**Kick-off: hand-operated bench arbor press**

Repair shops, school workshops and small assembly shops keep asking us for a small press. They use it to push bearings, bushes and pins in and out, and to flatten or stake small parts. A vice and hammer damage the work. We want a mid-priced press: cost matters, but it must stay accurate for years. Plan for 2,000 a year.

What it must do:

- Press with at least 4 kN anywhere in its stroke, with no more than 300 N from one hand at the middle of the grip.
- Reach the centre of a disc 130 mm in diameter.
- Open to at least 95 mm between table and bare ram. The bare ram must also come down to table level.
- Keep at least 40 mm of stroke with its own flat tooling fitted.
- Support a bearing while a shaft of up to 14 mm hangs at least 50 mm below the support.
- Take customers' tools with plain 10 mm shanks.
- Stay where it is left when the hand lets go.

Where it lives:

- On a workbench in a dry indoor shop, held by two M12 bolts. One side of the base may stand flush with the bench's edge, so that the handle can pass outside it.
- The base may cover 250 x 120 mm of bench.
- One person carries it: 12 kg at most.

Duty is about 100 pressings a day, most of them below half force. Users must be able to take up wear with ordinary spanners and hex keys.

Processes and suppliers are open.

## Design

**What the brief turns into**

1. I rate the press at half a US ton, 4.45 kN, which is 11% above the 4 kN asked. Three cases size it: full force at any ram height, full force on a tool beside the ram's axis, and a hard push of the handle against the upper stop. I assume that friction takes a fifth of the hand's work.

**4.45 kN from one arm**

2. *Rack and pinion.* A screw of 4 mm lead needs ten turns for 40 mm of stroke. A toggle is strong only near its straight position, and the brief wants full force throughout. A rack gives a constant ratio.

3. *Pinion: module 2, 13 teeth, pitch radius 13 mm.* Torque is 4,450 x 0.013 / 0.8 = 72 N m. Twenty teeth would need 111 N m, so a grip 371 mm out at 300 N, and a stronger rod and hub. The price of the small pinion is swing: 48 mm of stroke takes 212 degrees of lever. A profile shift of 0.5 prevents undercut.

4. *Lever: 12 mm rod of 42CrMo4.* Its end is 318 mm from the shaft. A grip centred 40 mm from the end has a 278 mm arm, so the hand gives 72.3 / 0.278 = 260 N. Bending at the hub is 72,300 / 170 = 425 MPa, about half the yield of quenched and tempered rod. The lever slides in the hub, and an M6 screw clamps it. A spring pin through its rear end meets the hub when the lever has been drawn out 127 mm; without the pin, a lever left unclamped could slide out and fall.

**A frame open on three sides**

5. *One-piece C-frame in cast iron.* Two columns would block long work from the sides. A welded C needs a thick built-up head and bearing bushes. At 2,000 a year a pattern pays, and oiled journals can run directly in iron.

6. *Throat 76 mm, from ram axis to column.* The brief needs 65. A flange 82 mm wide and 10 thick faces the work, where the iron is in tension. A 16 mm web behind it takes the compression. Column tension is only about 11 MPa.

7. *The base is the weakest section.* Just in front of the column it carries 4,450 x 76 = 338 N m. With a 10 mm deck and 9 mm side walls (I about 134,000 mm4), that gives roughly 29 MPa of tension on top and 62 MPa of compression at the foot, which is modest for grey iron. The table is milled flat to 66 mm behind the ram's axis, since a step at 37 mm would hold the edge of a 130 mm disc 3 mm up. Where the milling ends, the deck is 7 mm thick and carries 4,450 x 66 = 294 N m at much the same stress, about 28 and 63 MPa. Hollow bosses carry the bench bolts' clamping force to the bench, and their cores keep the iron there from freezing late.

**A ram that runs true and stays up**

8. *Ram: 19 mm square 42CrMo4, 207 mm long.* Its 4.5 mm deep rack leaves 14.5 mm behind the roots. With the whole load on one tooth tip, root bending is about 260 MPa in the rack and 460 MPa in the pinion. Flank pressure is about 1,420 MPa at the pitch line, so both sets of teeth are induction hardened.

9. *Adjustable guidance.* The teeth push the ram forward with 4,450 x tan 20° = 1.6 kN. A loose wear plate takes this, backed by two screws in a bolted front plate. Two brass side screws set the sideways play without scoring the ram. All four have lock nuts.

10. *Holding.* With the lever level in front, its weight and the ram's put about 36 N on the ram, or 76 N with the rod slid right out, which turns the shaft with 76 x 0.013 = 1 N m. The wear plate's drag alone would fade with wear and let the ram drop on fingers, so a disc spring under the collar brakes the shaft. Pressed from 1.8 to 1.2 mm, it pushes with 1.1 kN. Friction of 0.1 at its inner rim and at the shaft's shoulder, 7 and 12 mm from the axis, then gives 1,100 x 0.1 x 0.019 = 2.1 N m, and still 1.6 N m after 0.2 mm of wear. The 2.1 N m is 3% of the lever's torque and part of the fifth that I assume for friction; even on top of it, the hand would give only 268 N.

11. *Stops.* A dog-point screw runs in a groove in the ram's flank. It stops the ram 48 mm above the closed blocks, and 73 mm below that position when the blocks are off. A 300 N push puts 300 x 318/13 x 0.8 = 5.9 kN on the dog, about 900 MPa of bending, hence the hardened 45H screw. With the rod slid right out its end is 441 mm from the shaft, which makes 8.1 kN and about 1,250 MPa; whether the dog bears that must be worked out before release, or the screw made thicker.

**A shaft that goes in from one side**

12. The 31.95 mm near journal and 31.5 mm teeth both fit one 32 mm bore. An 18 mm bore beyond it carries the far journal, and the step between them locates the shaft. The disc spring holds it there, without float. The far journal is the harder worked: 2.8 kN on 18 x 18 mm, 9 MPa. Beyond it the shaft is 14 mm thick, to take the spring and the collar.

13. The lever runs 82 mm from the ram's middle, so the rod passes 26 mm outside the base and can swing below the bench top.

**Tooling over an open table**

14. The table has a 44 mm gap, open at the front. A C45 die block with a 16 mm slot bridges it, and two pins locate it. A shaft can hang 57 mm from die top to bench.

15. A C45 pressing block hangs from a 10 mm hardened dowel in the ram's 10.05 mm socket. The same socket takes customers' tools. Full load on a shouldered tool in one of its two 6 mm holes, 18 mm off axis, tips the block about the ram's edge: 4,450 x (18 - 9.5) / 98 = 386 MPa in the dowel. At the very end of the block's face it is 4,450 x 19 / 98 = 860 MPa, hence a hardened dowel.

**How each piece is made**

- Frame: sand cast, parted along the web, with two cores; 1.5° draft and mostly 3 mm fillets. Then milled, bored, drilled and painted with the fits masked.
- Front plate: sand cast, faced, pocketed, drilled and tapped, painted.
- Ram: sawn from bar, grooved and drilled; rack cut and hardened, sides ground.
- Pinion shaft: turned with both journals in one chucking. A gear shaper cuts the teeth and runs out into a 6 mm neck. Teeth hardened, journals ground.
- Collar: turned from free-cutting steel.
- Lever: cut, chamfered, cross-drilled, bent once.
- Wear plate: laser cut, tumbled.
- Blocks: milled from flat bar.
- Bought: M6 hexagon screws and nuts, set screws, stop screw, disc spring, dowel and spring pins.

**Order of assembly**

1. Slide the oiled shaft in from the lever side; fit the disc spring, its outer rim against the frame, and the collar. With a clamp over both ends of the shaft, squeeze the collar flush with the shaft's end, and tighten its screw on the flat.
2. Press the pins into the die block and set it on the table.
3. Press the dowel into the pressing block and clamp it in the ram.
4. Lay the greased ram into the channel from the front, in mesh.
5. Stick the wear plate into the front plate with grease; bolt the plate on.
6. Fit the stop screw with thread lock, 0.5 mm clear of the groove's floor.
7. Fit the adjusting screws, take up the play, lock the nuts.
8. Pass the lever through the hub and clamp it; drive the spring pin through its rear end.

**Check against the brief**

- 4 kN throughout: met by calculation at 4.45 kN, with the press at the bench's edge; proof load to be tested.
- 300 N at the hand: met at 260 N with the assumed friction, which is to be tested.
- 130 mm disc: met, on the die block and on the bare table, which is flat to 66 mm behind the axis.
- Opening 95 mm: met, 105 mm.
- Bare ram to table level: met; it goes 16 mm lower.
- Stroke 40 mm with tooling: met, 48 mm.
- 14 mm shaft, 50 mm hanging: met, 16 mm slot and 57 mm.
- 10 mm shanks: met, 10.05 mm socket, 18 mm deep.
- Two M12 bolts: met, 14 mm holes.
- Base 250 x 120 mm: met, 208 x 100 mm.
- 12 kg: met on an estimate of 10.8 kg; to be weighed.
- Stays where left: to be tested. The wear plate is unsprung and needs resetting as it wears, but by calculation the disc spring holds alone: 2.1 N m against the weights' 1 N m, and just enough if oil brings friction down to 0.05. With 0.2 mm of wear as well, only 0.8 N m is left and the ram would sink when the rod is slid right out; that calls for a stronger spring.
- 100 pressings a day, and accuracy over years: to be tested. Tooth life at full load is finite, and has yet to be calculated for this duty.
- Taking up wear with ordinary tools: met for the ram's guides; missed for the brake, whose collar needs a clamp as well as a hex key, with an M16 washer under the jaw so that it can go past the shaft's end by as much as has worn; missed for the shaft's bores, which can't be adjusted. Would you accept having them bushed in a workshop, and a clamp for the brake? If not, the bores need replaceable bushes, and the collar must become a nut on a threaded shaft end.
- Mid price: not costed.

Overload stays open: nothing limits it, and sliding the lever further out makes it easier. The proof load must be raised through the lever until the rod starts to bend, at about 4.45 x 900 / 425 = 9.4 kN or more, with nothing else giving way; if something does, the hub needs a torque limiter.

Trade-offs I accept: moving the lever takes a spanner. With the ram fully up the lever points to the rear, so a full stroke begins with an upward push. The blocks are soft and will mark. The head stands 23 mm higher than the stroke needs, on a longer ram, which costs about 0.4 kg. Fully up, the pressing block stays 27 mm below it: the 25 mm ISO 13854 asks for fingers and 2 mm for the casting's tolerance. The lower head would leave 4 mm. The press has to stand at the bench's edge: with the blocks closed the grip is only 53 mm above bench level, too low for a hand over the bench, and further down the lever swings below the top.

design.py (build123d, millimetres) builds the pieces and their assembly, and ends with product, the parts list, where each made piece names the folder of its shop programs. Its other words: bodies: what moves as one, the first standing still; joins: how the copies of a body hold; joints: a tree, each at 0 in the pose drawn; after: joints that move first; holds_by: the pair that keeps a setting, or hand, or load; stops: copies that meet at the end of a range; couples: gears, screws, belts and cables; order: each copy with the way it comes from, and how far; show: about six seconds of the product at work; stands: false if it is held, hung or bolted down; mounted: what a wall, door or bench holds; comes_out: pulls right out; edge: stands at a table's edge; carries: the load of its use; yearly: how many are made in a year; spec: the ratings, loads, sizes and flows of such a product.

FILE: design.py
"""Half-ton bench arbor press: a cast iron C-frame, a rack ram and a pinion turned by a rod lever."""

from math import acos, cos, degrees, pi, radians, sin, sqrt, tan

from build123d import *

# The ram's axis is x = y = 0; the column stands toward +x and the lever toward -y.

# Frame casting; its outlines are given on the parting plane, y = 0
DRAFT, BLEND, STOCK, FOOT_STOCK = 1.5, 3, 3, 4
BASE_FRONT, BASE_BACK, BASE_W, BASE_H = -33, 175, 100, 36
BASE_FRONT_R, BASE_BACK_R, RIM_R = 20, 12, 5
THROAT, THROAT_R = 76, 50
FLANGE_T, FLANGE_W, FLANGE_FOOT_R = 10, 82, 3.5
FLANGE_NOSE_W, FLANGE_NOSE_L, FLANGE_NOSE_R = 24, 36, 20
WEB_T, WEB_R, WEB_Z = 16, 85, 186
HEAD_FACE, HEAD_W, HEAD_LOW, HEAD_TOP = -12, 46, 165, 233  # leaves room for fingers over the raised pressing block
HEAD_R, HEAD_CORNER_R = 31, 20
HEAD_Z = (HEAD_LOW + HEAD_TOP) / 2
BOSS_D, BOSS_Y = 48, 39
FAR_BOSS_D, FAR_BOSS_Y = 30, 33
TABLE_Z, TABLE_BACK, GAP_W = 33, 66, 44
BENCH_X, BENCH_PITCH, BENCH_D = 128, 54, 14
HOLLOW_FRONT, HOLLOW_WALL, HOLLOW_H, HOLLOW_R = 46, 9, 26, 6  # cored underside
BENCH_BOSS_D, BENCH_CORE_D = 34, 22  # the bosses are cored from below, so that they freeze with the walls
OIL_D, OIL_Y = 3, 28.5  # an oil hole in each boss

# Rack and pinion, 20 degree involute
MODULE, TEETH, SHIFT, BACKLASH, PRESSURE = 2, 13, 0.5, 0.2, 20
PITCH, PITCH_R, TOOTH_H = pi * MODULE, MODULE * TEETH / 2, 2.25 * MODULE
BASE_R, ROOT_R, ROOT_FILLET = PITCH_R * cos(radians(PRESSURE)), PITCH_R + (SHIFT + 1) * MODULE - TOOTH_H, 0.3 * MODULE

# Ram
RAM_W, RAM_L, RAM_PLAY = 19, 207, 0.1
RACK_GAPS, RACK_PLAIN = 22, 24  # the plain length at the top is kept to the nearest tooth
RACK_LINE = RAM_W / 2 - MODULE
SOCKET_D, SOCKET_L, SOCKET_SCREW_Z = 10.05, 18, 8  # reamed for plain 10 mm tool shanks, m6 or under
RISE, DROP = 48, 73  # the stroke above the closed blocks, and below that with both taken off
GROOVE_X, GROOVE_W, GROOVE_DEPTH, GROOVE_R = -4.5, 6, 3.5, 0.5  # in the far flank; its ends meet the stop screw before the rack runs out

# Pinion shaft; z runs from the ram's middle toward the hub
PINION_X, PINION_Z = RACK_LINE + PITCH_R + SHIFT * MODULE, 194
BORE_D, FAR_BORE_D, JOURNAL_PLAY, BORE_CHAMFER = 32, 18, 0.05, 0.8
HUB_D, HUB_START, HUB_END, HUB_CHAMFER, LEVER_AT = 30, BOSS_Y, 98, 1.5, 82
TAIL_START, SHOULDER, TEETH_END, NECK_END = -32.5, -12, 10, 16  # the neck lets a gear shaper's cutter run out
TIP_D, NECK_D, NECK_R, FLAT_W, FLAT_DEPTH = 31.5, 22, 1, 8, 1
RELIEF_D, RELIEF_W, RELIEF_R = 16.8, 2, 0.5  # for the grinding wheel
JOURNAL_D, FAR_JOURNAL_D = BORE_D - JOURNAL_PLAY, FAR_BORE_D - JOURNAL_PLAY
SPRING_D, SPRING_HOLE_D, SPRING_T, SPRING_H = 28, 14.2, 1, 1.2  # a disc spring, pressed from 1.8 high, brakes the shaft
COLLAR_D, COLLAR_L, COLLAR_BORE_D = 28, 11, 14
TAIL_D = COLLAR_BORE_D - JOURNAL_PLAY
COLLAR_Y = FAR_BOSS_Y + SPRING_H + COLLAR_L / 2
SHAFT_END = -COLLAR_Y - COLLAR_L / 2  # flush with the collar, which sets the spring's height

# Lever; its legs are measured from the hub's axis and from the corner of the bend
LEVER_D, LEVER_HOLE_D, LEVER_CHAMFER = 12, 12.2, 1.5
LEVER_SHORT, LEVER_KNEE, LEVER_LONG = 153, 35, 285
LEVER_PIN = 145  # a spring pin like the die block's keeps the lever in the hub
LEVER_BEND, LEVER_BEND_R, LEVER_ANGLE = 20, 80, 13

# Front plate and wear plate
PLATE_T, PLATE_H, PLATE_CORNER_R, PLATE_EDGE_R = 12, 67, 4, 2
BOLT_PITCH_Y, BOLT_PITCH_Z, ADJUSTER_PITCH = 33, 54, 24
BOLT_TAP_L, BOLT_DRILL_L = 15.5, 19
GIB_W, GIB_L, GIB_T, GIB_R, POCKET_PLAY, POCKET_DEPTH = 18, 44, 4, 4, 0.3, 2  # its drag helps the brake to hold the ram up
SIDE_X, SIDE_PITCH, SEAT_D, SEAT_Y = 1, 36, 16, 21  # side screws, of brass so that they don't score the ram

# Die block and pressing block
DIE_FRONT, DIE_BACK, DIE_W, DIE_H, DIE_R = -34, 23, 66, 24, 4
DIE_SLOT_W, DIE_TIP_R, DIE_CHAMFER = 16, 2, 1
TONGUE_END, TONGUE_W, TONGUE_ROOT_R = 36, 20, 6.5
PIN_X, PIN_PITCH = 16, 52  # two pins keep the die's slot under the ram
PIN_D, PIN_L, PIN_WALL, PIN_HOLE_D = 6, 20, 1.2, 7  # ISO 8752 spring pins, tight in the die block and free in the table
BLOCK_D, BLOCK_W, BLOCK_H, BLOCK_CHAMFER = 61, 35, 33, 2
TOOL_HOLE_D, TOOL_HOLE_PITCH = 6, 36
SHANK_D, SHANK_L, SHANK_OUT = 10, 35, 16  # a hardened ISO 8734 dowel pin
SHANK_HOLE_D, SHANK_HOLE_L = 9.98, 21  # reamed for a press fit

# Fasteners: ISO 4017 bolts, ISO 4032 nuts, ISO 4026 set screws
M6, M6_CORE, M6_CLEAR, M4, M4_CORE = 6, 5, 6.6, 4, 3.3
HEX_AF, BOLT_HEAD_H, NUT_H = 10, 4, 5.2
BOLT_L, CLAMP_L, COLLAR_SCREW_L, SOCKET_SCREW_L = 25, 20, 8, 4
M8, M8_CORE, STOP_L, DOG_D, DOG_L, DOG_PLAY = 8, 6.8, 16, 5.5, 4, 0.5  # ISO 4028 dog-point stop screw, thread-locked clear of the groove's floor
POINT_CHAMFER = 0.6

# Broken edges, and the ends of blind holes
EDGE, DRILL_POINT = 0.5, 140

# The ram stands with the blocks closed
DIE_TOP = TABLE_Z + DIE_H
RAM_Z = DIE_TOP + BLOCK_H
TRAVEL_PER_DEGREE = radians(PITCH_R)
SWING = RISE / TRAVEL_PER_DEGREE
MESH = PINION_Z - RAM_Z - LEVER_ANGLE * TRAVEL_PER_DEGREE  # a gap of the rack, from the ram's foot
TOP_GAP = MESH + PITCH * round((RAM_L - RACK_PLAIN - MESH) / PITCH)
GROOVE_L = RISE + DROP + DOG_D
GROOVE_Z = HEAD_Z - RAM_Z + (DROP - RISE) / 2  # its middle, from the ram's foot

FRONT = Plane((HEAD_FACE, 0, HEAD_Z), x_dir=(0, -1, 0), z_dir=(-1, 0, 0)).location  # the head's face
SIDE_SEATS = [Location((SIDE_X, SEAT_Y, HEAD_Z + side * SIDE_PITCH / 2), (-90, 0, 0)) for side in (-1, 1)]
STOP = Location((GROOVE_X, RAM_W / 2, HEAD_Z), (-90, 0, 0))  # where the stop screw enters the ram's flank
PINS = [(PIN_X, side * PIN_PITCH / 2) for side in (-1, 1)]
UP = (Align.CENTER, Align.CENTER, Align.MIN)
DOWN = (Align.CENTER, Align.CENTER, Align.MAX)


def half_gap(r):
    """Half the angle of a gap between the pinion's teeth at radius r, in radians."""
    involute = lambda at: sqrt((at / BASE_R) ** 2 - 1) - acos(BASE_R / at)
    width = PITCH / 2 - 2 * SHIFT * MODULE * tan(radians(PRESSURE)) + BACKLASH
    return width / 2 / PITCH_R + involute(r) - involute(PITCH_R)


# The lever slides inward until its bend has entered the cross hole and used up the play
STRAIGHT = LEVER_KNEE - LEVER_BEND_R * tan(radians(LEVER_BEND / 2)) - sqrt(HUB_D ** 2 - LEVER_HOLE_D ** 2) / 2
SLIDE_IN = STRAIGHT + sqrt(2 * LEVER_BEND_R * (LEVER_HOLE_D - LEVER_D))
SLIDE_OUT = LEVER_PIN - (PIN_D + HUB_D) / 2  # outward, until its pin meets the hub


def point_length(d):
    return d / 2 / tan(radians(DRILL_POINT / 2))


def drilled(d, depth):
    """A blind hole down from z = 0, ending in the drill's point."""
    with BuildPart() as hole:
        with BuildSketch(Plane.XZ):
            Polygon((0, 0), (0, -depth - point_length(d)), (d / 2, -depth), (d / 2, 0), align=None)
        revolve(axis=Axis.Z)
    return hole.part


def drafted(outline, width):
    """The near half of a cast body: its outline drawn out from the parting plane."""
    with BuildPart() as body:
        extrude(outline, width / 2, dir=(0, -1, 0))
        draft([f for f in body.faces() if abs(f.normal_at().Y) < 0.5], Plane.XZ, DRAFT)
    return body.part


def side_edges(body):
    return body.faces().sort_by(Axis.Y)[0].edges()


def cast_base():
    with BuildSketch(Plane.XZ) as outline:
        with Locations((BASE_FRONT, -FOOT_STOCK)):
            Rectangle(BASE_BACK - BASE_FRONT, BASE_H + FOOT_STOCK, align=Align.MIN)
    with BuildPart() as base:
        add(drafted(outline.sketch, BASE_W))
        fillet(side_edges(base).sort_by(Axis.X)[0], BASE_FRONT_R)
        fillet(side_edges(base).sort_by(Axis.X)[-1], BASE_BACK_R)
    return base.part


def cast_flange():
    """The wide rib along the throat; it narrows into the head."""
    x, z, back, top = THROAT - THROAT_R, HEAD_LOW - THROAT_R, THROAT + FLANGE_T, HEAD_LOW + FLANGE_T
    with BuildSketch(Plane.XZ) as outline:
        with BuildLine():
            Polyline((x, top), (0, top), (0, HEAD_LOW), (x, HEAD_LOW))
            RadiusArc((x, HEAD_LOW), (THROAT, z), THROAT_R)
            Polyline((THROAT, z), (THROAT, BASE_H / 2), (back, BASE_H / 2), (back, z))
            RadiusArc((x, top), (back, z), THROAT_R + FLANGE_T)
        make_face()
    with BuildPart() as flange:
        add(drafted(outline.sketch, FLANGE_W))
        with BuildSketch():
            with BuildLine():
                nose, heel = (0, -FLANGE_NOSE_W / 2), (BASE_BACK, -FLANGE_W / 2)
                FilletPolyline(nose, (FLANGE_NOSE_L, -FLANGE_W / 2), heel, radius=FLANGE_NOSE_R)
                Polyline(heel, (BASE_BACK, 0), (0, 0), nose)
            make_face()
        extrude(amount=HEAD_TOP, dir=(0, 0, 1), mode=Mode.INTERSECT)
        side = [e for f in flange.faces() if f.normal_at().Y < -0.5 for e in f.edges()]
        fillet([e for e in side if side.count(e) == 1 and e.center().X > 1 and e.center().Z > BASE_H], BLEND)
    return flange.part


def cast_head():
    """Square at the front; at the back it slopes down round the pinion and flares into the flange."""
    lean = pi / 2 - acos(HEAD_R / (HEAD_TOP - PINION_Z))
    crown, back = (PINION_X, HEAD_TOP), (PINION_X + HEAD_R, PINION_Z)
    shoulder = (PINION_X + HEAD_R * cos(lean), PINION_Z + HEAD_R * sin(lean))
    bend = Vector(THROAT - THROAT_R, HEAD_LOW - THROAT_R)
    root = bend + Vector(THROAT_R + FLANGE_T / 2, 0).rotate(Axis.Z, 45)
    with BuildSketch(Plane.XZ) as outline:
        with BuildLine():
            Polyline((bend.X, HEAD_LOW), (HEAD_FACE - STOCK, HEAD_LOW), (HEAD_FACE - STOCK, HEAD_TOP), crown, shoulder)
            RadiusArc(shoulder, back, HEAD_R)
            TangentArc(back, root, tangent=(0, -1))
            TangentArc((bend.X, HEAD_LOW), root, tangent=(1, 0))
        make_face()
        fillet(outline.vertices().sort_by_distance(crown)[0], HEAD_CORNER_R)
    with BuildPart() as head:
        add(drafted(outline.sketch, HEAD_W))
        fillet([e for e in side_edges(head) if e.center().Z > HEAD_LOW + BLEND and e.center().X > HEAD_FACE], BLEND)
    return head.part


def cast_web():
    x, z, r = THROAT - THROAT_R, HEAD_LOW - THROAT_R, THROAT_R + FLANGE_T / 2
    nose = (BASE_BACK - 2 * WEB_R, WEB_Z)
    with BuildSketch(Plane.XZ) as outline:
        with BuildLine():
            Polyline((x + r, z), (x + r, BASE_H / 2), (BASE_BACK, BASE_H / 2), (BASE_BACK, WEB_Z))
            CenterArc((BASE_BACK - WEB_R, WEB_Z), WEB_R, 0, 180)
            Line(nose, (x, z + r))
            RadiusArc((x, z + r), (x + r, z), r)
        make_face()
    return drafted(outline.sketch, WEB_T)


def cast_boss(d, height, rim):
    """A bearing boss standing on z = 0, blended at its root."""
    root = d / 2 + height * tan(radians(DRAFT))
    with BuildPart() as boss:
        with BuildSketch(Plane.XZ) as section:
            with BuildLine():
                FilletPolyline((root + BLEND, 0), (root, 0), (d / 2, height), radius=BLEND)
                Polyline((d / 2, height), (0, height), (0, -BLEND), (root + BLEND, -BLEND), (root + BLEND, 0))
            make_face()
            fillet(section.vertices().sort_by_distance((d / 2, height))[0], rim)
        revolve(axis=Axis.Z)
    return boss.part


def make_frame_blank():
    """The frame as it is moulded, with its machining stock and without its cores."""
    column, nose = cast_flange().split(Plane.YZ.offset(THROAT - THROAT_R), Keep.BOTH)
    with BuildPart() as frame:
        add(cast_base())
        add(column)
        fillet([e for e in frame.edges(Select.NEW) if e.center().Y < -1], FLANGE_FOOT_R)
        add(cast_head())
        fillet([e for e in frame.edges(Select.NEW) if e.center().Y < -1 and e.center().X > THROAT - THROAT_R + 1], FLANGE_FOOT_R)
        add(nose)
        add(cast_web())
        fillet([e for e in frame.edges(Select.NEW) if e.center().Y < 0.01 - WEB_T / 2], BLEND)
        fillet(frame.edges().sort_by_distance((BASE_BACK - WEB_R, -WEB_T / 2, WEB_Z + WEB_R))[0], RIM_R)
        mirror(about=Plane.XZ)
        with Locations(Plane((PINION_X, -HEAD_W / 2, PINION_Z), z_dir=(0, -1, 0))):
            add(cast_boss(BOSS_D, BOSS_Y - HEAD_W / 2, BLEND / 2))
        with Locations(Plane((PINION_X, HEAD_W / 2, PINION_Z), z_dir=(0, 1, 0))):
            add(cast_boss(FAR_BOSS_D, FAR_BOSS_Y + STOCK - HEAD_W / 2, BLEND / 2))
    return frame.part


def gap_outline(length):
    """The open slot in the table, round about the ram's axis."""
    with BuildSketch() as gap:
        SlotCenterPoint((-length, 0), (0, 0), GAP_W)
    return gap.sketch


def make_hollow():
    """The room under the base, which leaves a hollow boss round each bench hole."""
    with BuildPart() as hollow:
        with BuildSketch(Plane.XY.offset(-FOOT_STOCK - 1)) as plan:
            with Locations((HOLLOW_FRONT, 0)):
                Rectangle(BASE_BACK - HOLLOW_WALL - HOLLOW_FRONT, BASE_W - 2 * HOLLOW_WALL, align=(Align.MIN, Align.CENTER))
            with GridLocations(0, BENCH_PITCH + BASE_W, 1, 2), Locations((BENCH_X, 0)):
                SlotCenterToCenter(BASE_W, BENCH_BOSS_D, rotation=90, mode=Mode.SUBTRACT)
            fillet([v for v in plan.vertices() if abs(v.Y) > BENCH_PITCH / 2 + 1], HOLLOW_R)
        extrude(amount=HOLLOW_H + FOOT_STOCK + 1)
        draft([f for f in hollow.faces() if abs(f.normal_at().Z) < 0.5], Plane.XY, DRAFT)
        fillet(hollow.edges().group_by(Axis.Z)[-1], BLEND)
        with BuildSketch(Plane.XY.offset(-FOOT_STOCK - 1)):
            with GridLocations(0, BENCH_PITCH, 1, 2), Locations((BENCH_X, 0)):
                Circle(BENCH_CORE_D / 2)
        extrude(amount=HOLLOW_H + FOOT_STOCK + 1, taper=DRAFT)
        fillet(hollow.edges(Select.LAST).group_by(Axis.Z)[-1], BLEND)
    return hollow.part


def make_frame():
    big = 2 * BASE_BACK
    with BuildPart() as frame:
        add(make_frame_blank())
        add(make_hollow(), mode=Mode.SUBTRACT)
        extrude(gap_outline(BASE_W), BASE_H + 1, both=True, mode=Mode.SUBTRACT)

        # Foot, table and bench holes
        split(bisect_by=Plane.XY)
        with Locations((TABLE_BACK, 0, TABLE_Z)):
            Box(big, big, BASE_H, align=(Align.MAX, Align.CENTER, Align.MIN), mode=Mode.SUBTRACT)
        with BuildSketch():
            with GridLocations(0, BENCH_PITCH, 1, 2), Locations((BENCH_X, 0)):
                Circle(BENCH_D / 2)
            with Locations(PINS):
                Circle(PIN_HOLE_D / 2)
        extrude(amount=BASE_H, mode=Mode.SUBTRACT)

        # Head: face, ram channel and the plate's bolt holes
        with Locations((HEAD_FACE, 0, HEAD_Z)):
            Box(big, big, 2 * PLATE_H, align=(Align.MAX, Align.CENTER, Align.CENTER), mode=Mode.SUBTRACT)
        with Locations(((RAM_W + RAM_PLAY) / 2, 0, HEAD_Z)):
            Box(big, RAM_W + RAM_PLAY, 2 * PLATE_H, align=(Align.MAX, Align.CENTER, Align.CENTER), mode=Mode.SUBTRACT)
        with Locations(FRONT), GridLocations(BOLT_PITCH_Y, BOLT_PITCH_Z, 2, 2):
            Cylinder(M6 / 2, BOLT_TAP_L, align=DOWN, mode=Mode.SUBTRACT)
            add(drilled(M6_CORE, BOLT_DRILL_L), mode=Mode.SUBTRACT)

        # Stepped pinion bore, far boss face and oil holes
        with BuildSketch(Plane.XY.offset(PINION_Z)):
            with Locations((PINION_X, 0)):
                r, far, step, end = BORE_D / 2, FAR_BORE_D / 2, -SHOULDER, FAR_BOSS_Y + STOCK
                Polygon((0, -BOSS_Y), (r + BORE_CHAMFER, -BOSS_Y), (r, BORE_CHAMFER - BOSS_Y), (r, step), (far + EDGE, step),
                        (far, step + EDGE), (far, FAR_BOSS_Y), (FAR_BOSS_D / 2 + 1, FAR_BOSS_Y), (FAR_BOSS_D / 2 + 1, end), (0, end), align=None)
        revolve(axis=Axis((PINION_X, 0, PINION_Z), (0, 1, 0)), mode=Mode.SUBTRACT)
        with Locations((PINION_X, 0, PINION_Z)), GridLocations(0, 2 * OIL_Y, 1, 2):
            Cylinder(OIL_D / 2, BOSS_D, align=UP, mode=Mode.SUBTRACT)

        # Side screws and stop screw, through the far cheek
        with Locations(*SIDE_SEATS):
            Cylinder(SEAT_D / 2, FAR_BOSS_Y, align=UP, mode=Mode.SUBTRACT)
            Cylinder(M6 / 2, SEAT_Y, align=DOWN, mode=Mode.SUBTRACT)
        with Locations(STOP):
            Cylinder(M8 / 2, HEAD_W / 2, align=UP, mode=Mode.SUBTRACT)
    return frame.part


def make_ram():
    """Along z from its foot, with the rack toward +x."""
    slope, root = tan(radians(PRESSURE)), RAM_W / 2 - TOOTH_H
    wide, narrow = PITCH / 4 + MODULE * slope, PITCH / 4 - (TOOTH_H - MODULE) * slope
    with BuildPart() as ram:
        with BuildSketch():
            RectangleRounded(RAM_W, RAM_W, EDGE)
        extrude(amount=RAM_L)
        with BuildSketch(Plane.XZ) as rack:
            with Locations([(0, TOP_GAP - k * PITCH) for k in range(RACK_GAPS)]):
                Polygon((root, -narrow), (RAM_W / 2, -wide), (RAM_W / 2, wide), (root, narrow), align=None)
            fillet(rack.vertices().group_by(Axis.X)[0], ROOT_FILLET)
        extrude(amount=RAM_W, both=True, mode=Mode.SUBTRACT)
        add(drilled(SOCKET_D, SOCKET_L), rotation=(180, 0, 0), mode=Mode.SUBTRACT)
        chamfer(ram.faces().sort_by(Axis.Z)[0].inner_wires()[0].edges(), EDGE)
        with Locations(Plane((0, 0, SOCKET_SCREW_Z), z_dir=(0, 1, 0))):
            Cylinder(M4 / 2, RAM_W, align=UP, mode=Mode.SUBTRACT)
        with BuildSketch(Plane.XZ.offset(-RAM_W / 2)):
            with Locations((GROOVE_X, GROOVE_Z)):
                SlotOverall(GROOVE_L, GROOVE_W, rotation=90)
        extrude(amount=GROOVE_DEPTH, mode=Mode.SUBTRACT)
        fillet(ram.edges(Select.LAST).group_by(Axis.Y)[0], GROOVE_R)
    return ram.part


def tooth_gap():
    """One involute gap of the pinion, about +x."""
    radii = [BASE_R + (BORE_D / 2 + 1 - BASE_R) * (k / 6) ** 2 for k in range(7)]
    flank = [Vector(r, 0).rotate(Axis.Z, degrees(half_gap(r))) for r in radii]
    foot = flank[0] * (ROOT_R / BASE_R)
    with BuildSketch() as gap:
        with BuildLine():
            Spline(flank)
            Line(flank[0], foot)
            mirror(about=Plane.XZ)
            ThreePointArc(foot, (ROOT_R, 0), (foot.X, -foot.Y))
            Line(flank[-1], (flank[-1].X, -flank[-1].Y))
        make_face()
        fillet(gap.vertices().group_by(Axis.X)[0], ROOT_FILLET)
    return gap.sketch

def make_pinion():
    """Along z: tail, far journal, teeth, neck, near journal and hub."""
    tail, small, large, neck, relief = TAIL_D / 2, FAR_JOURNAL_D / 2, JOURNAL_D / 2, NECK_D / 2, RELIEF_D / 2
    with BuildPart() as pinion:
        with BuildSketch(Plane.XZ) as section:
            Polygon((0, SHAFT_END), (tail, SHAFT_END), (tail, TAIL_START), (small, TAIL_START), (small, SHOULDER - RELIEF_W), (relief, SHOULDER - RELIEF_W), (relief, SHOULDER),
                    (TIP_D / 2, SHOULDER), (TIP_D / 2, TEETH_END), (neck, TEETH_END), (neck, NECK_END), (large, NECK_END),
                    (large, HUB_START - large + HUB_D / 2), (HUB_D / 2, HUB_START), (HUB_D / 2, HUB_END), (0, HUB_END), align=None)
            corner = lambda *at: section.vertices().sort_by_distance(at)[0]
            chamfer(corner(HUB_D / 2, HUB_END), HUB_CHAMFER)
            chamfer([corner(tail, SHAFT_END), corner(small, TAIL_START)], EDGE)
            chamfer([corner(TIP_D / 2, SHOULDER), corner(large, NECK_END)], EDGE)
            fillet([corner(relief, SHOULDER - RELIEF_W), corner(relief, SHOULDER)], RELIEF_R)
            fillet([corner(neck, TEETH_END), corner(neck, NECK_END)], NECK_R)
        revolve(axis=Axis.Z)
        with BuildSketch(Plane.XY.offset(SHOULDER)):
            with PolarLocations(0, TEETH):
                add(tooth_gap())
        extrude(amount=TEETH_END - SHOULDER, mode=Mode.SUBTRACT)
        with Locations((0, 0, LEVER_AT)):
            Cylinder(LEVER_HOLE_D / 2, 2 * BORE_D, rotation=(0, 90, 0), mode=Mode.SUBTRACT)
            Cylinder(M6 / 2, HUB_END, align=UP, mode=Mode.SUBTRACT)
        with Locations((tail, 0, -COLLAR_Y)):
            Box(2 * FLAT_DEPTH, FAR_BORE_D, FLAT_W, mode=Mode.SUBTRACT)
    return pinion.part


def make_brake_spring():
    """A disc spring at its fitted height, standing on its outer rim."""
    outer, inner = SPRING_D / 2, SPRING_HOLE_D / 2
    with BuildPart() as spring:
        with BuildSketch(Plane.XZ):
            Polygon((inner, SPRING_H - SPRING_T), (outer, 0), (outer, SPRING_T), (inner, SPRING_H), align=None)
        revolve(axis=Axis.Z)
    return spring.part


def make_collar():
    """Its bore keeps sharp edges, since the spring's inner rim bears close beside it."""
    with BuildPart() as collar:
        Cylinder(COLLAR_D / 2, COLLAR_L)
        chamfer(collar.edges().filter_by(GeomType.CIRCLE), EDGE)
        Hole(COLLAR_BORE_D / 2)
        Cylinder(M6 / 2, COLLAR_D, rotation=(0, 90, 0), align=UP, mode=Mode.SUBTRACT)
    return collar.part

def make_lever():
    """The short leg lies along +x, with the hub's axis at the origin."""
    knee = Vector(-LEVER_KNEE, 0)
    tip = knee + Vector(-LEVER_LONG, 0).rotate(Axis.Z, LEVER_BEND)
    with BuildPart() as lever:
        with BuildLine():
            FilletPolyline((LEVER_SHORT, 0), knee, tip, radius=LEVER_BEND_R)
        with BuildSketch(Plane.YZ.offset(LEVER_SHORT)):
            Circle(LEVER_D / 2)
        sweep()
        chamfer([f.edge() for f in lever.faces().filter_by(GeomType.PLANE)], LEVER_CHAMFER)
        with Locations((LEVER_PIN, 0, 0)):
            Cylinder(PIN_D / 2, 2 * LEVER_D, mode=Mode.SUBTRACT)
    return lever.part


def make_plate_blank():
    """The front plate as cast, standing on its inner face."""
    with BuildPart() as plate:
        with BuildSketch():
            RectangleRounded(HEAD_W, PLATE_H, PLATE_CORNER_R)
        extrude(amount=PLATE_T)
        draft([f for f in plate.faces() if abs(f.normal_at().Z) < 0.5], Plane.XY, DRAFT)
        fillet(plate.edges().group_by(Axis.Z)[-1], PLATE_EDGE_R)
    return plate.part


def make_front_plate():
    with BuildPart() as plate:
        add(make_plate_blank())
        with BuildSketch():
            RectangleRounded(GIB_W + 2 * POCKET_PLAY, GIB_L + 2 * POCKET_PLAY, GIB_R + POCKET_PLAY)
        extrude(amount=POCKET_DEPTH, mode=Mode.SUBTRACT)
        with GridLocations(BOLT_PITCH_Y, BOLT_PITCH_Z, 2, 2):
            Hole(M6_CLEAR / 2)
        with GridLocations(0, ADJUSTER_PITCH, 1, 2):
            Hole(M6 / 2)
    return plate.part


def make_wear_plate():
    with BuildPart() as gib:
        with BuildSketch():
            RectangleRounded(GIB_W, GIB_L, GIB_R)
        extrude(amount=GIB_T)
    return gib.part


def die_outline():
    """A fork that lets a shaft pass under the ram, with a tongue behind it."""
    with BuildSketch() as plan:
        with Locations((DIE_FRONT, 0)):
            Rectangle(DIE_BACK - DIE_FRONT, DIE_W, align=(Align.MIN, Align.CENTER))
            fillet(plan.vertices(), DIE_R)
            Rectangle(TONGUE_END - DIE_FRONT, TONGUE_W, align=(Align.MIN, Align.CENTER))
        SlotCenterPoint((DIE_FRONT, 0), (0, 0), DIE_SLOT_W, mode=Mode.SUBTRACT)
        for x, width, radius in ((DIE_BACK, TONGUE_W, TONGUE_ROOT_R), (TONGUE_END, TONGUE_W, DIE_TIP_R), (DIE_FRONT, DIE_SLOT_W, DIE_TIP_R)):
            fillet([plan.vertices().sort_by_distance((x, side * width / 2))[0] for side in (-1, 1)], radius)
    return plan.sketch


def make_die_block():
    with BuildPart() as die:
        add(die_outline())
        extrude(amount=DIE_H)
        chamfer(die.edges().group_by(Axis.Z)[0] + die.edges().group_by(Axis.Z)[-1], DIE_CHAMFER)
        with Locations(PINS):
            add(drilled(PIN_D, PIN_L / 2 + 1), rotation=(180, 0, 0), mode=Mode.SUBTRACT)
    return die.part


def block_outline():
    with BuildSketch() as plan:
        Circle(BLOCK_D / 2)
        Rectangle(BLOCK_W, 2 * BLOCK_D, mode=Mode.INTERSECT)
    return plan.sketch


def make_pressing_block():
    """Round at both ends."""
    with BuildPart() as block:
        add(block_outline())
        extrude(amount=BLOCK_H)
        chamfer(block.edges().group_by(Axis.Z)[0], BLOCK_CHAMFER)
        with Locations((0, 0, BLOCK_H)):
            add(drilled(SHANK_HOLE_D, SHANK_HOLE_L), mode=Mode.SUBTRACT)
        chamfer(block.edges().group_by(Axis.Z)[-1], EDGE)
        with GridLocations(0, TOOL_HOLE_PITCH, 1, 2):
            Hole(TOOL_HOLE_D / 2)
    return block.part


def hexagon(height):
    with BuildPart() as body:
        with BuildSketch():
            RegularPolygon(HEX_AF / 2, 6, major_radius=False)
        extrude(amount=height)
        with BuildSketch(Plane.XZ):
            r, drop = HEX_AF / 2, tan(radians(30))
            Polygon((0, 0), (r, 0), (r + 1, drop), (r + 1, height - drop), (r, height), (0, height), align=None)
        revolve(axis=Axis.Z, mode=Mode.INTERSECT)
    return body.part


def make_bolt(length):
    with BuildPart() as bolt:
        Cylinder(M6 / 2, length, align=DOWN)
        chamfer(bolt.edges().sort_by(Axis.Z)[0], POINT_CHAMFER)
        add(hexagon(BOLT_HEAD_H))
    return bolt.part


def make_nut():
    with BuildPart() as nut:
        add(hexagon(NUT_H))
        Hole(M6 / 2)
    return nut.part


def make_set_screw(d, length):
    with BuildPart() as screw:
        Cylinder(d / 2, length, align=DOWN)
        chamfer(screw.edges().sort_by(Axis.Z)[0], POINT_CHAMFER)
        with BuildSketch():
            RegularPolygon(d / 4, 6, major_radius=False)
        extrude(amount=-d / 2, mode=Mode.SUBTRACT)
    return screw.part


def make_stop_screw():
    with BuildPart() as screw:
        add(make_set_screw(M8, STOP_L - DOG_L))
        with Locations((0, 0, -STOP_L)):
            Cylinder(DOG_D / 2, DOG_L, align=UP)
    return screw.part


def make_shank():
    with BuildPart() as pin:
        Cylinder(SHANK_D / 2, SHANK_L, align=DOWN)
        chamfer(pin.edges().filter_by(GeomType.CIRCLE), SHANK_D / 10)
    return pin.part


def make_spring_pin():
    """At its fitted diameter; the free half stands about 0.5 wider"""
    with BuildPart() as pin:
        Cylinder(PIN_D / 2, PIN_L, align=UP)
        chamfer(pin.edges().filter_by(GeomType.CIRCLE), POINT_CHAMFER)
        Hole(PIN_D / 2 - PIN_WALL)
        Box(PIN_D, EDGE, PIN_L, align=(Align.MIN, Align.CENTER, Align.MIN), mode=Mode.SUBTRACT)
    return pin.part


if __name__ == "__main__":
    bolt, nut = make_bolt(BOLT_L), make_nut()
    shaft = Location((PINION_X, 0, PINION_Z), (90, 0, LEVER_ANGLE))
    collar = shaft * Pos(0, 0, -COLLAR_Y)
    gib = FRONT * Pos(0, 0, HEAD_FACE + RAM_W / 2)
    bolts = GridLocations(BOLT_PITCH_Y, BOLT_PITCH_Z, 2, 2).locations
    adjusters = GridLocations(0, ADJUSTER_PITCH, 1, 2).locations
    lever_z = LEVER_AT - (LEVER_HOLE_D - LEVER_D) / 2
    assembly = Compound(children=[
        Location((0, 0, 0)) * make_frame(),  # Frame-1
        Location((0, 0, RAM_Z)) * make_ram(),  # Ram-1
        shaft * make_pinion(),  # Pinion shaft-1
        shaft * Location((0, 0, -FAR_BOSS_Y), (180, 0, 0)) * make_brake_spring(),  # Brake spring-1
        collar * make_collar(),  # Collar-1
        collar * Location((TAIL_D / 2 - FLAT_DEPTH + COLLAR_SCREW_L, 0, 0), (0, 90, 0)) * make_set_screw(M6, COLLAR_SCREW_L),  # Collar screw-1
        shaft * Pos(0, 0, lever_z) * make_lever(),  # Lever-1
        shaft * Pos(LEVER_PIN, 0, lever_z - PIN_L / 2) * make_spring_pin(),  # Lever pin-1
        shaft * Pos(0, 0, lever_z + LEVER_D / 2 + CLAMP_L) * make_bolt(CLAMP_L),  # Lever clamp screw-1
        FRONT * make_front_plate(),  # Front plate-1
        gib * make_wear_plate(),  # Wear plate-1
        *[FRONT * at * Pos(0, 0, PLATE_T) * bolt for at in bolts],  # Plate bolt
        *[gib * at * Pos(0, 0, GIB_T + BOLT_L) * bolt for at in adjusters],  # Adjusting screw
        *[at * Pos(0, 0, RAM_W / 2 + BOLT_L - SEAT_Y) * bolt for at in SIDE_SEATS],  # Side screw
        *[FRONT * at * Pos(0, 0, PLATE_T) * nut for at in adjusters],  # Lock nut
        *[at * nut for at in SIDE_SEATS],  # Lock nut
        STOP * Pos(0, 0, STOP_L + DOG_PLAY - GROOVE_DEPTH) * make_stop_screw(),  # Stop screw-1
        Location((0, 0, DIE_TOP)) * make_pressing_block(),  # Pressing block-1
        Location((0, 0, RAM_Z + SHANK_OUT)) * make_shank(),  # Shank-1
        Location((0, SHANK_D / 2 + SOCKET_SCREW_L, RAM_Z + SOCKET_SCREW_Z), (-90, 0, 0)) * make_set_screw(M4, SOCKET_SCREW_L),  # Socket screw-1
        Location((0, 0, TABLE_Z)) * make_die_block(),  # Die block-1
        *[Location((*at, TABLE_Z - PIN_L / 2)) * make_spring_pin() for at in PINS],  # Die pin
    ])

RATING, EFFICIENCY = 4450, 0.8  # half a ton in newtons; journals, teeth, wear plate and brake take a fifth of the hand's work
BLACK, PAINT = "blackened steel", "#78857c paint"
ALONG_LEVER = [-cos(radians(LEVER_ANGLE)), 0, -sin(radians(LEVER_ANGLE))]

product = {
    "name": "Bench arbor press",
    "yearly": 2000,
    # The 42CrMo4 bar is bought quenched and tempered; rack and pinion teeth are then induction hardened
    "pieces": {
        "Frame": {"folder": "frame", "material": "cast iron", "finish": PAINT},
        "Front plate": {"folder": "front_plate", "material": "cast iron", "finish": PAINT},
        "Ram": {"folder": "ram", "material": "alloy steel 42CrMo4", "finish": BLACK},
        "Pinion shaft": {"folder": "pinion", "material": "alloy steel 42CrMo4", "finish": BLACK},
        "Collar": {"folder": "collar", "material": "free-cutting steel 11SMnPb30", "finish": BLACK},
        "Lever": {"folder": "lever", "material": "alloy steel 42CrMo4", "finish": BLACK},
        "Wear plate": {"folder": "wear_plate", "material": "steel C45", "finish": BLACK},
        "Pressing block": {"folder": "pressing_block", "material": "steel C45", "finish": BLACK},
        "Die block": {"folder": "die_block", "material": "steel C45", "finish": BLACK},
        "Plate bolt": {"bought": f"ISO4017 M6x{BOLT_L}", "finish": BLACK},
        "Adjusting screw": {"bought": f"ISO4017 M6x{BOLT_L}", "finish": BLACK},
        "Side screw": {"bought": f"ISO4017 M6x{BOLT_L}", "material": "brass C260", "finish": "brass"},
        "Stop screw": {"bought": f"dog-point set screw ISO 4028 M8 x {STOP_L} 45H, with thread lock", "material": "alloy steel 42CrMo4", "finish": BLACK,
                       "threads": [{"male": True, "d": M8, "pitch": 1.25, "from": [0, 0, 0], "to": [0, 0, DOG_L - STOP_L]}]},
        "Lock nut": {"bought": "ISO4032 M6", "finish": BLACK},
        "Lever clamp screw": {"bought": f"ISO4017 M6x{CLAMP_L}", "finish": BLACK},
        "Collar screw": {"bought": f"ISO4026 M6x{COLLAR_SCREW_L}"},
        "Socket screw": {"bought": f"ISO4026 M4x{SOCKET_SCREW_L}"},
        "Shank": {"bought": f"hardened dowel pin ISO 8734 {SHANK_D} m6 x {SHANK_L}", "material": "bearing steel 100Cr6", "finish": "steel"},
        "Die pin": {"bought": f"spring pin ISO 8752 {PIN_D} x {PIN_L}", "material": "spring steel", "finish": BLACK},
        "Lever pin": {"bought": f"spring pin ISO 8752 {PIN_D} x {PIN_L}", "material": "spring steel", "finish": BLACK},
        "Brake spring": {"bought": f"disc spring DIN 2093 B {SPRING_D} ({SPRING_D} x {SPRING_HOLE_D} x {SPRING_T})", "material": "spring steel", "finish": BLACK},
    },
    "bodies": {
        "frame": ["Frame-1"],
        "pinion": ["Pinion shaft-1", "Brake spring-1", "Collar-1", "Collar screw-1"],
        "rod": ["Lever-1", "Lever pin-1"],
        "clamp screw": ["Lever clamp screw-1"],
        "ram": ["Ram-1", "Pressing block-1", "Shank-1", "Socket screw-1"],
    },
    "joins": [["Die pin-1", "Die block-1", "press"], ["Die pin-2", "Die block-1", "press"], ["Die block-1", "Frame-1", "rests"],
              ["Shank-1", "Pressing block-1", "press"], ["Lever pin-1", "Lever-1", "press"]],
    # The ranges are those with both blocks in place. The die block lifts off and the pressing block unclamps; the bare ram
    # then goes further down by DROP, until the groove's upper end meets the stop screw
    "joints": [
        {"name": "lever", "type": "hinge", "on": "frame", "moves": "pinion", "at": [PINION_X, 0, PINION_Z], "axis": [0, 1, 0],
         "range": [0, SWING], "holds_by": ["Frame-1", "Brake spring-1"]},
        {"name": "ram", "type": "slide", "on": "frame", "moves": "ram", "at": [0, 0, HEAD_Z], "axis": [0, 0, 1], "range": [0, RISE],
         "holds_by": ["Wear plate-1", "Ram-1"]},
        {"name": "clamp", "type": "screw", "on": "pinion", "moves": "clamp screw", "at": [PINION_X, -HUB_END, PINION_Z], "axis": [0, -1, 0],
         "pitch": 1, "range": [0, 360 * (HUB_END - LEVER_AT - LEVER_D / 2 + 1)], "comes_out": True},
        {"name": "reach", "type": "slide", "on": "pinion", "moves": "rod", "at": [PINION_X, -LEVER_AT, PINION_Z], "axis": ALONG_LEVER,
         "range": [-SLIDE_IN, SLIDE_OUT], "after": {"clamp": 360}, "holds_by": ["Lever clamp screw-1", "Lever-1"]},
    ],
    "couples": [{"follows": "ram", "drive": "lever", "ratio": TRAVEL_PER_DEGREE, "between": ["Ram-1", "Pinion shaft-1"]}],
    "stops": [
        {"joint": "ram", "at": 0, "between": ["Pressing block-1", "Die block-1"]},
        {"joint": "ram", "at": RISE, "between": ["Ram-1", "Stop screw-1"]},
        {"joint": "reach", "at": SLIDE_OUT, "between": ["Lever pin-1", "Pinion shaft-1"]},
    ],
    "order": [
        {"put": ["Frame-1"]},
        {"put": ["Pinion shaft-1"], "from": [0, -1, 0], "travel": 90},
        {"put": ["Brake spring-1"], "from": [0, 1, 0], "travel": 20},
        {"put": ["Collar-1"], "from": [0, 1, 0], "travel": 20},
        {"put": ["Collar screw-1"], "from": [-v for v in ALONG_LEVER], "travel": 12},
        {"group": "die", "steps": [{"put": ["Die block-1"]}, {"put": ["Die pin-1", "Die pin-2"], "from": [0, 0, -1], "travel": 15}]},
        {"put": ["@die"], "path": [[0, 0, 15], [-90, 0, 0]]},
        {"group": "tool", "steps": [{"put": ["Pressing block-1"]}, {"put": ["Shank-1"], "from": [0, 0, 1], "travel": 25}]},
        {"group": "tooled ram", "steps": [
            {"put": ["Ram-1"]},
            {"put": ["@tool"], "from": [0, 0, -1], "travel": 20},
            {"put": ["Socket screw-1"], "from": [0, 1, 0], "travel": 10}]},
        {"put": ["@tooled ram"], "from": [-1, 0, 0], "travel": 60},
        {"group": "cover", "steps": [{"put": ["Front plate-1"]}, {"put": ["Wear plate-1"], "from": [1, 0, 0], "travel": 10}]},
        {"put": ["@cover"], "from": [-1, 0, 0], "travel": 20},
        {"put": [f"Plate bolt-{k}" for k in (1, 2, 3, 4)], "from": [-1, 0, 0], "travel": 30},
        {"put": ["Stop screw-1"], "from": [0, 1, 0], "travel": 20},
        *[step for k, screw, way in ((1, "Adjusting screw-1", [-1, 0, 0]), (2, "Adjusting screw-2", [-1, 0, 0]),
                                     (3, "Side screw-1", [0, 1, 0]), (4, "Side screw-2", [0, 1, 0])) for step in (
            {"group": f"adjuster {k}", "steps": [{"put": [screw]}, {"put": [f"Lock nut-{k}"], "from": [-v for v in way], "travel": 25}]},
            {"put": [f"@adjuster {k}"], "from": way, "travel": 20})],
        {"put": ["Lever-1"], "from": ALONG_LEVER, "travel": 175},
        {"put": ["Lever clamp screw-1"], "from": [0, -1, 0], "travel": 15},
        {"put": ["Lever pin-1"], "from": [0, -1, 0], "travel": 20},
    ],
    "show": [
        {"move": {"lever": SWING}, "seconds": 2},
        {"move": {"lever": 0}, "seconds": 2},
        {"move": {"lever": 70}, "seconds": 1},
        {"move": {"lever": 0}, "seconds": 1},
    ],
    "carries": [{"on": ["Die block-1"], "newtons": RATING}],
    "stands": False,
    "mounted": ["Frame-1"],
    "edge": [0, -1, BASE_W / 2],  # bolted down along the bench's edge, so that lever and hand swing past the bench top
    "spec": {
        "grams": 10800,
        "work": [{"drive": "lever", "by": "arm", "out": "ram", "travel": RISE, "newtons": RATING}],
        "loads": [{"joint": "lever", "newton_metres": round(RATING * PITCH_R / EFFICIENCY / 1000)}],
    },
}
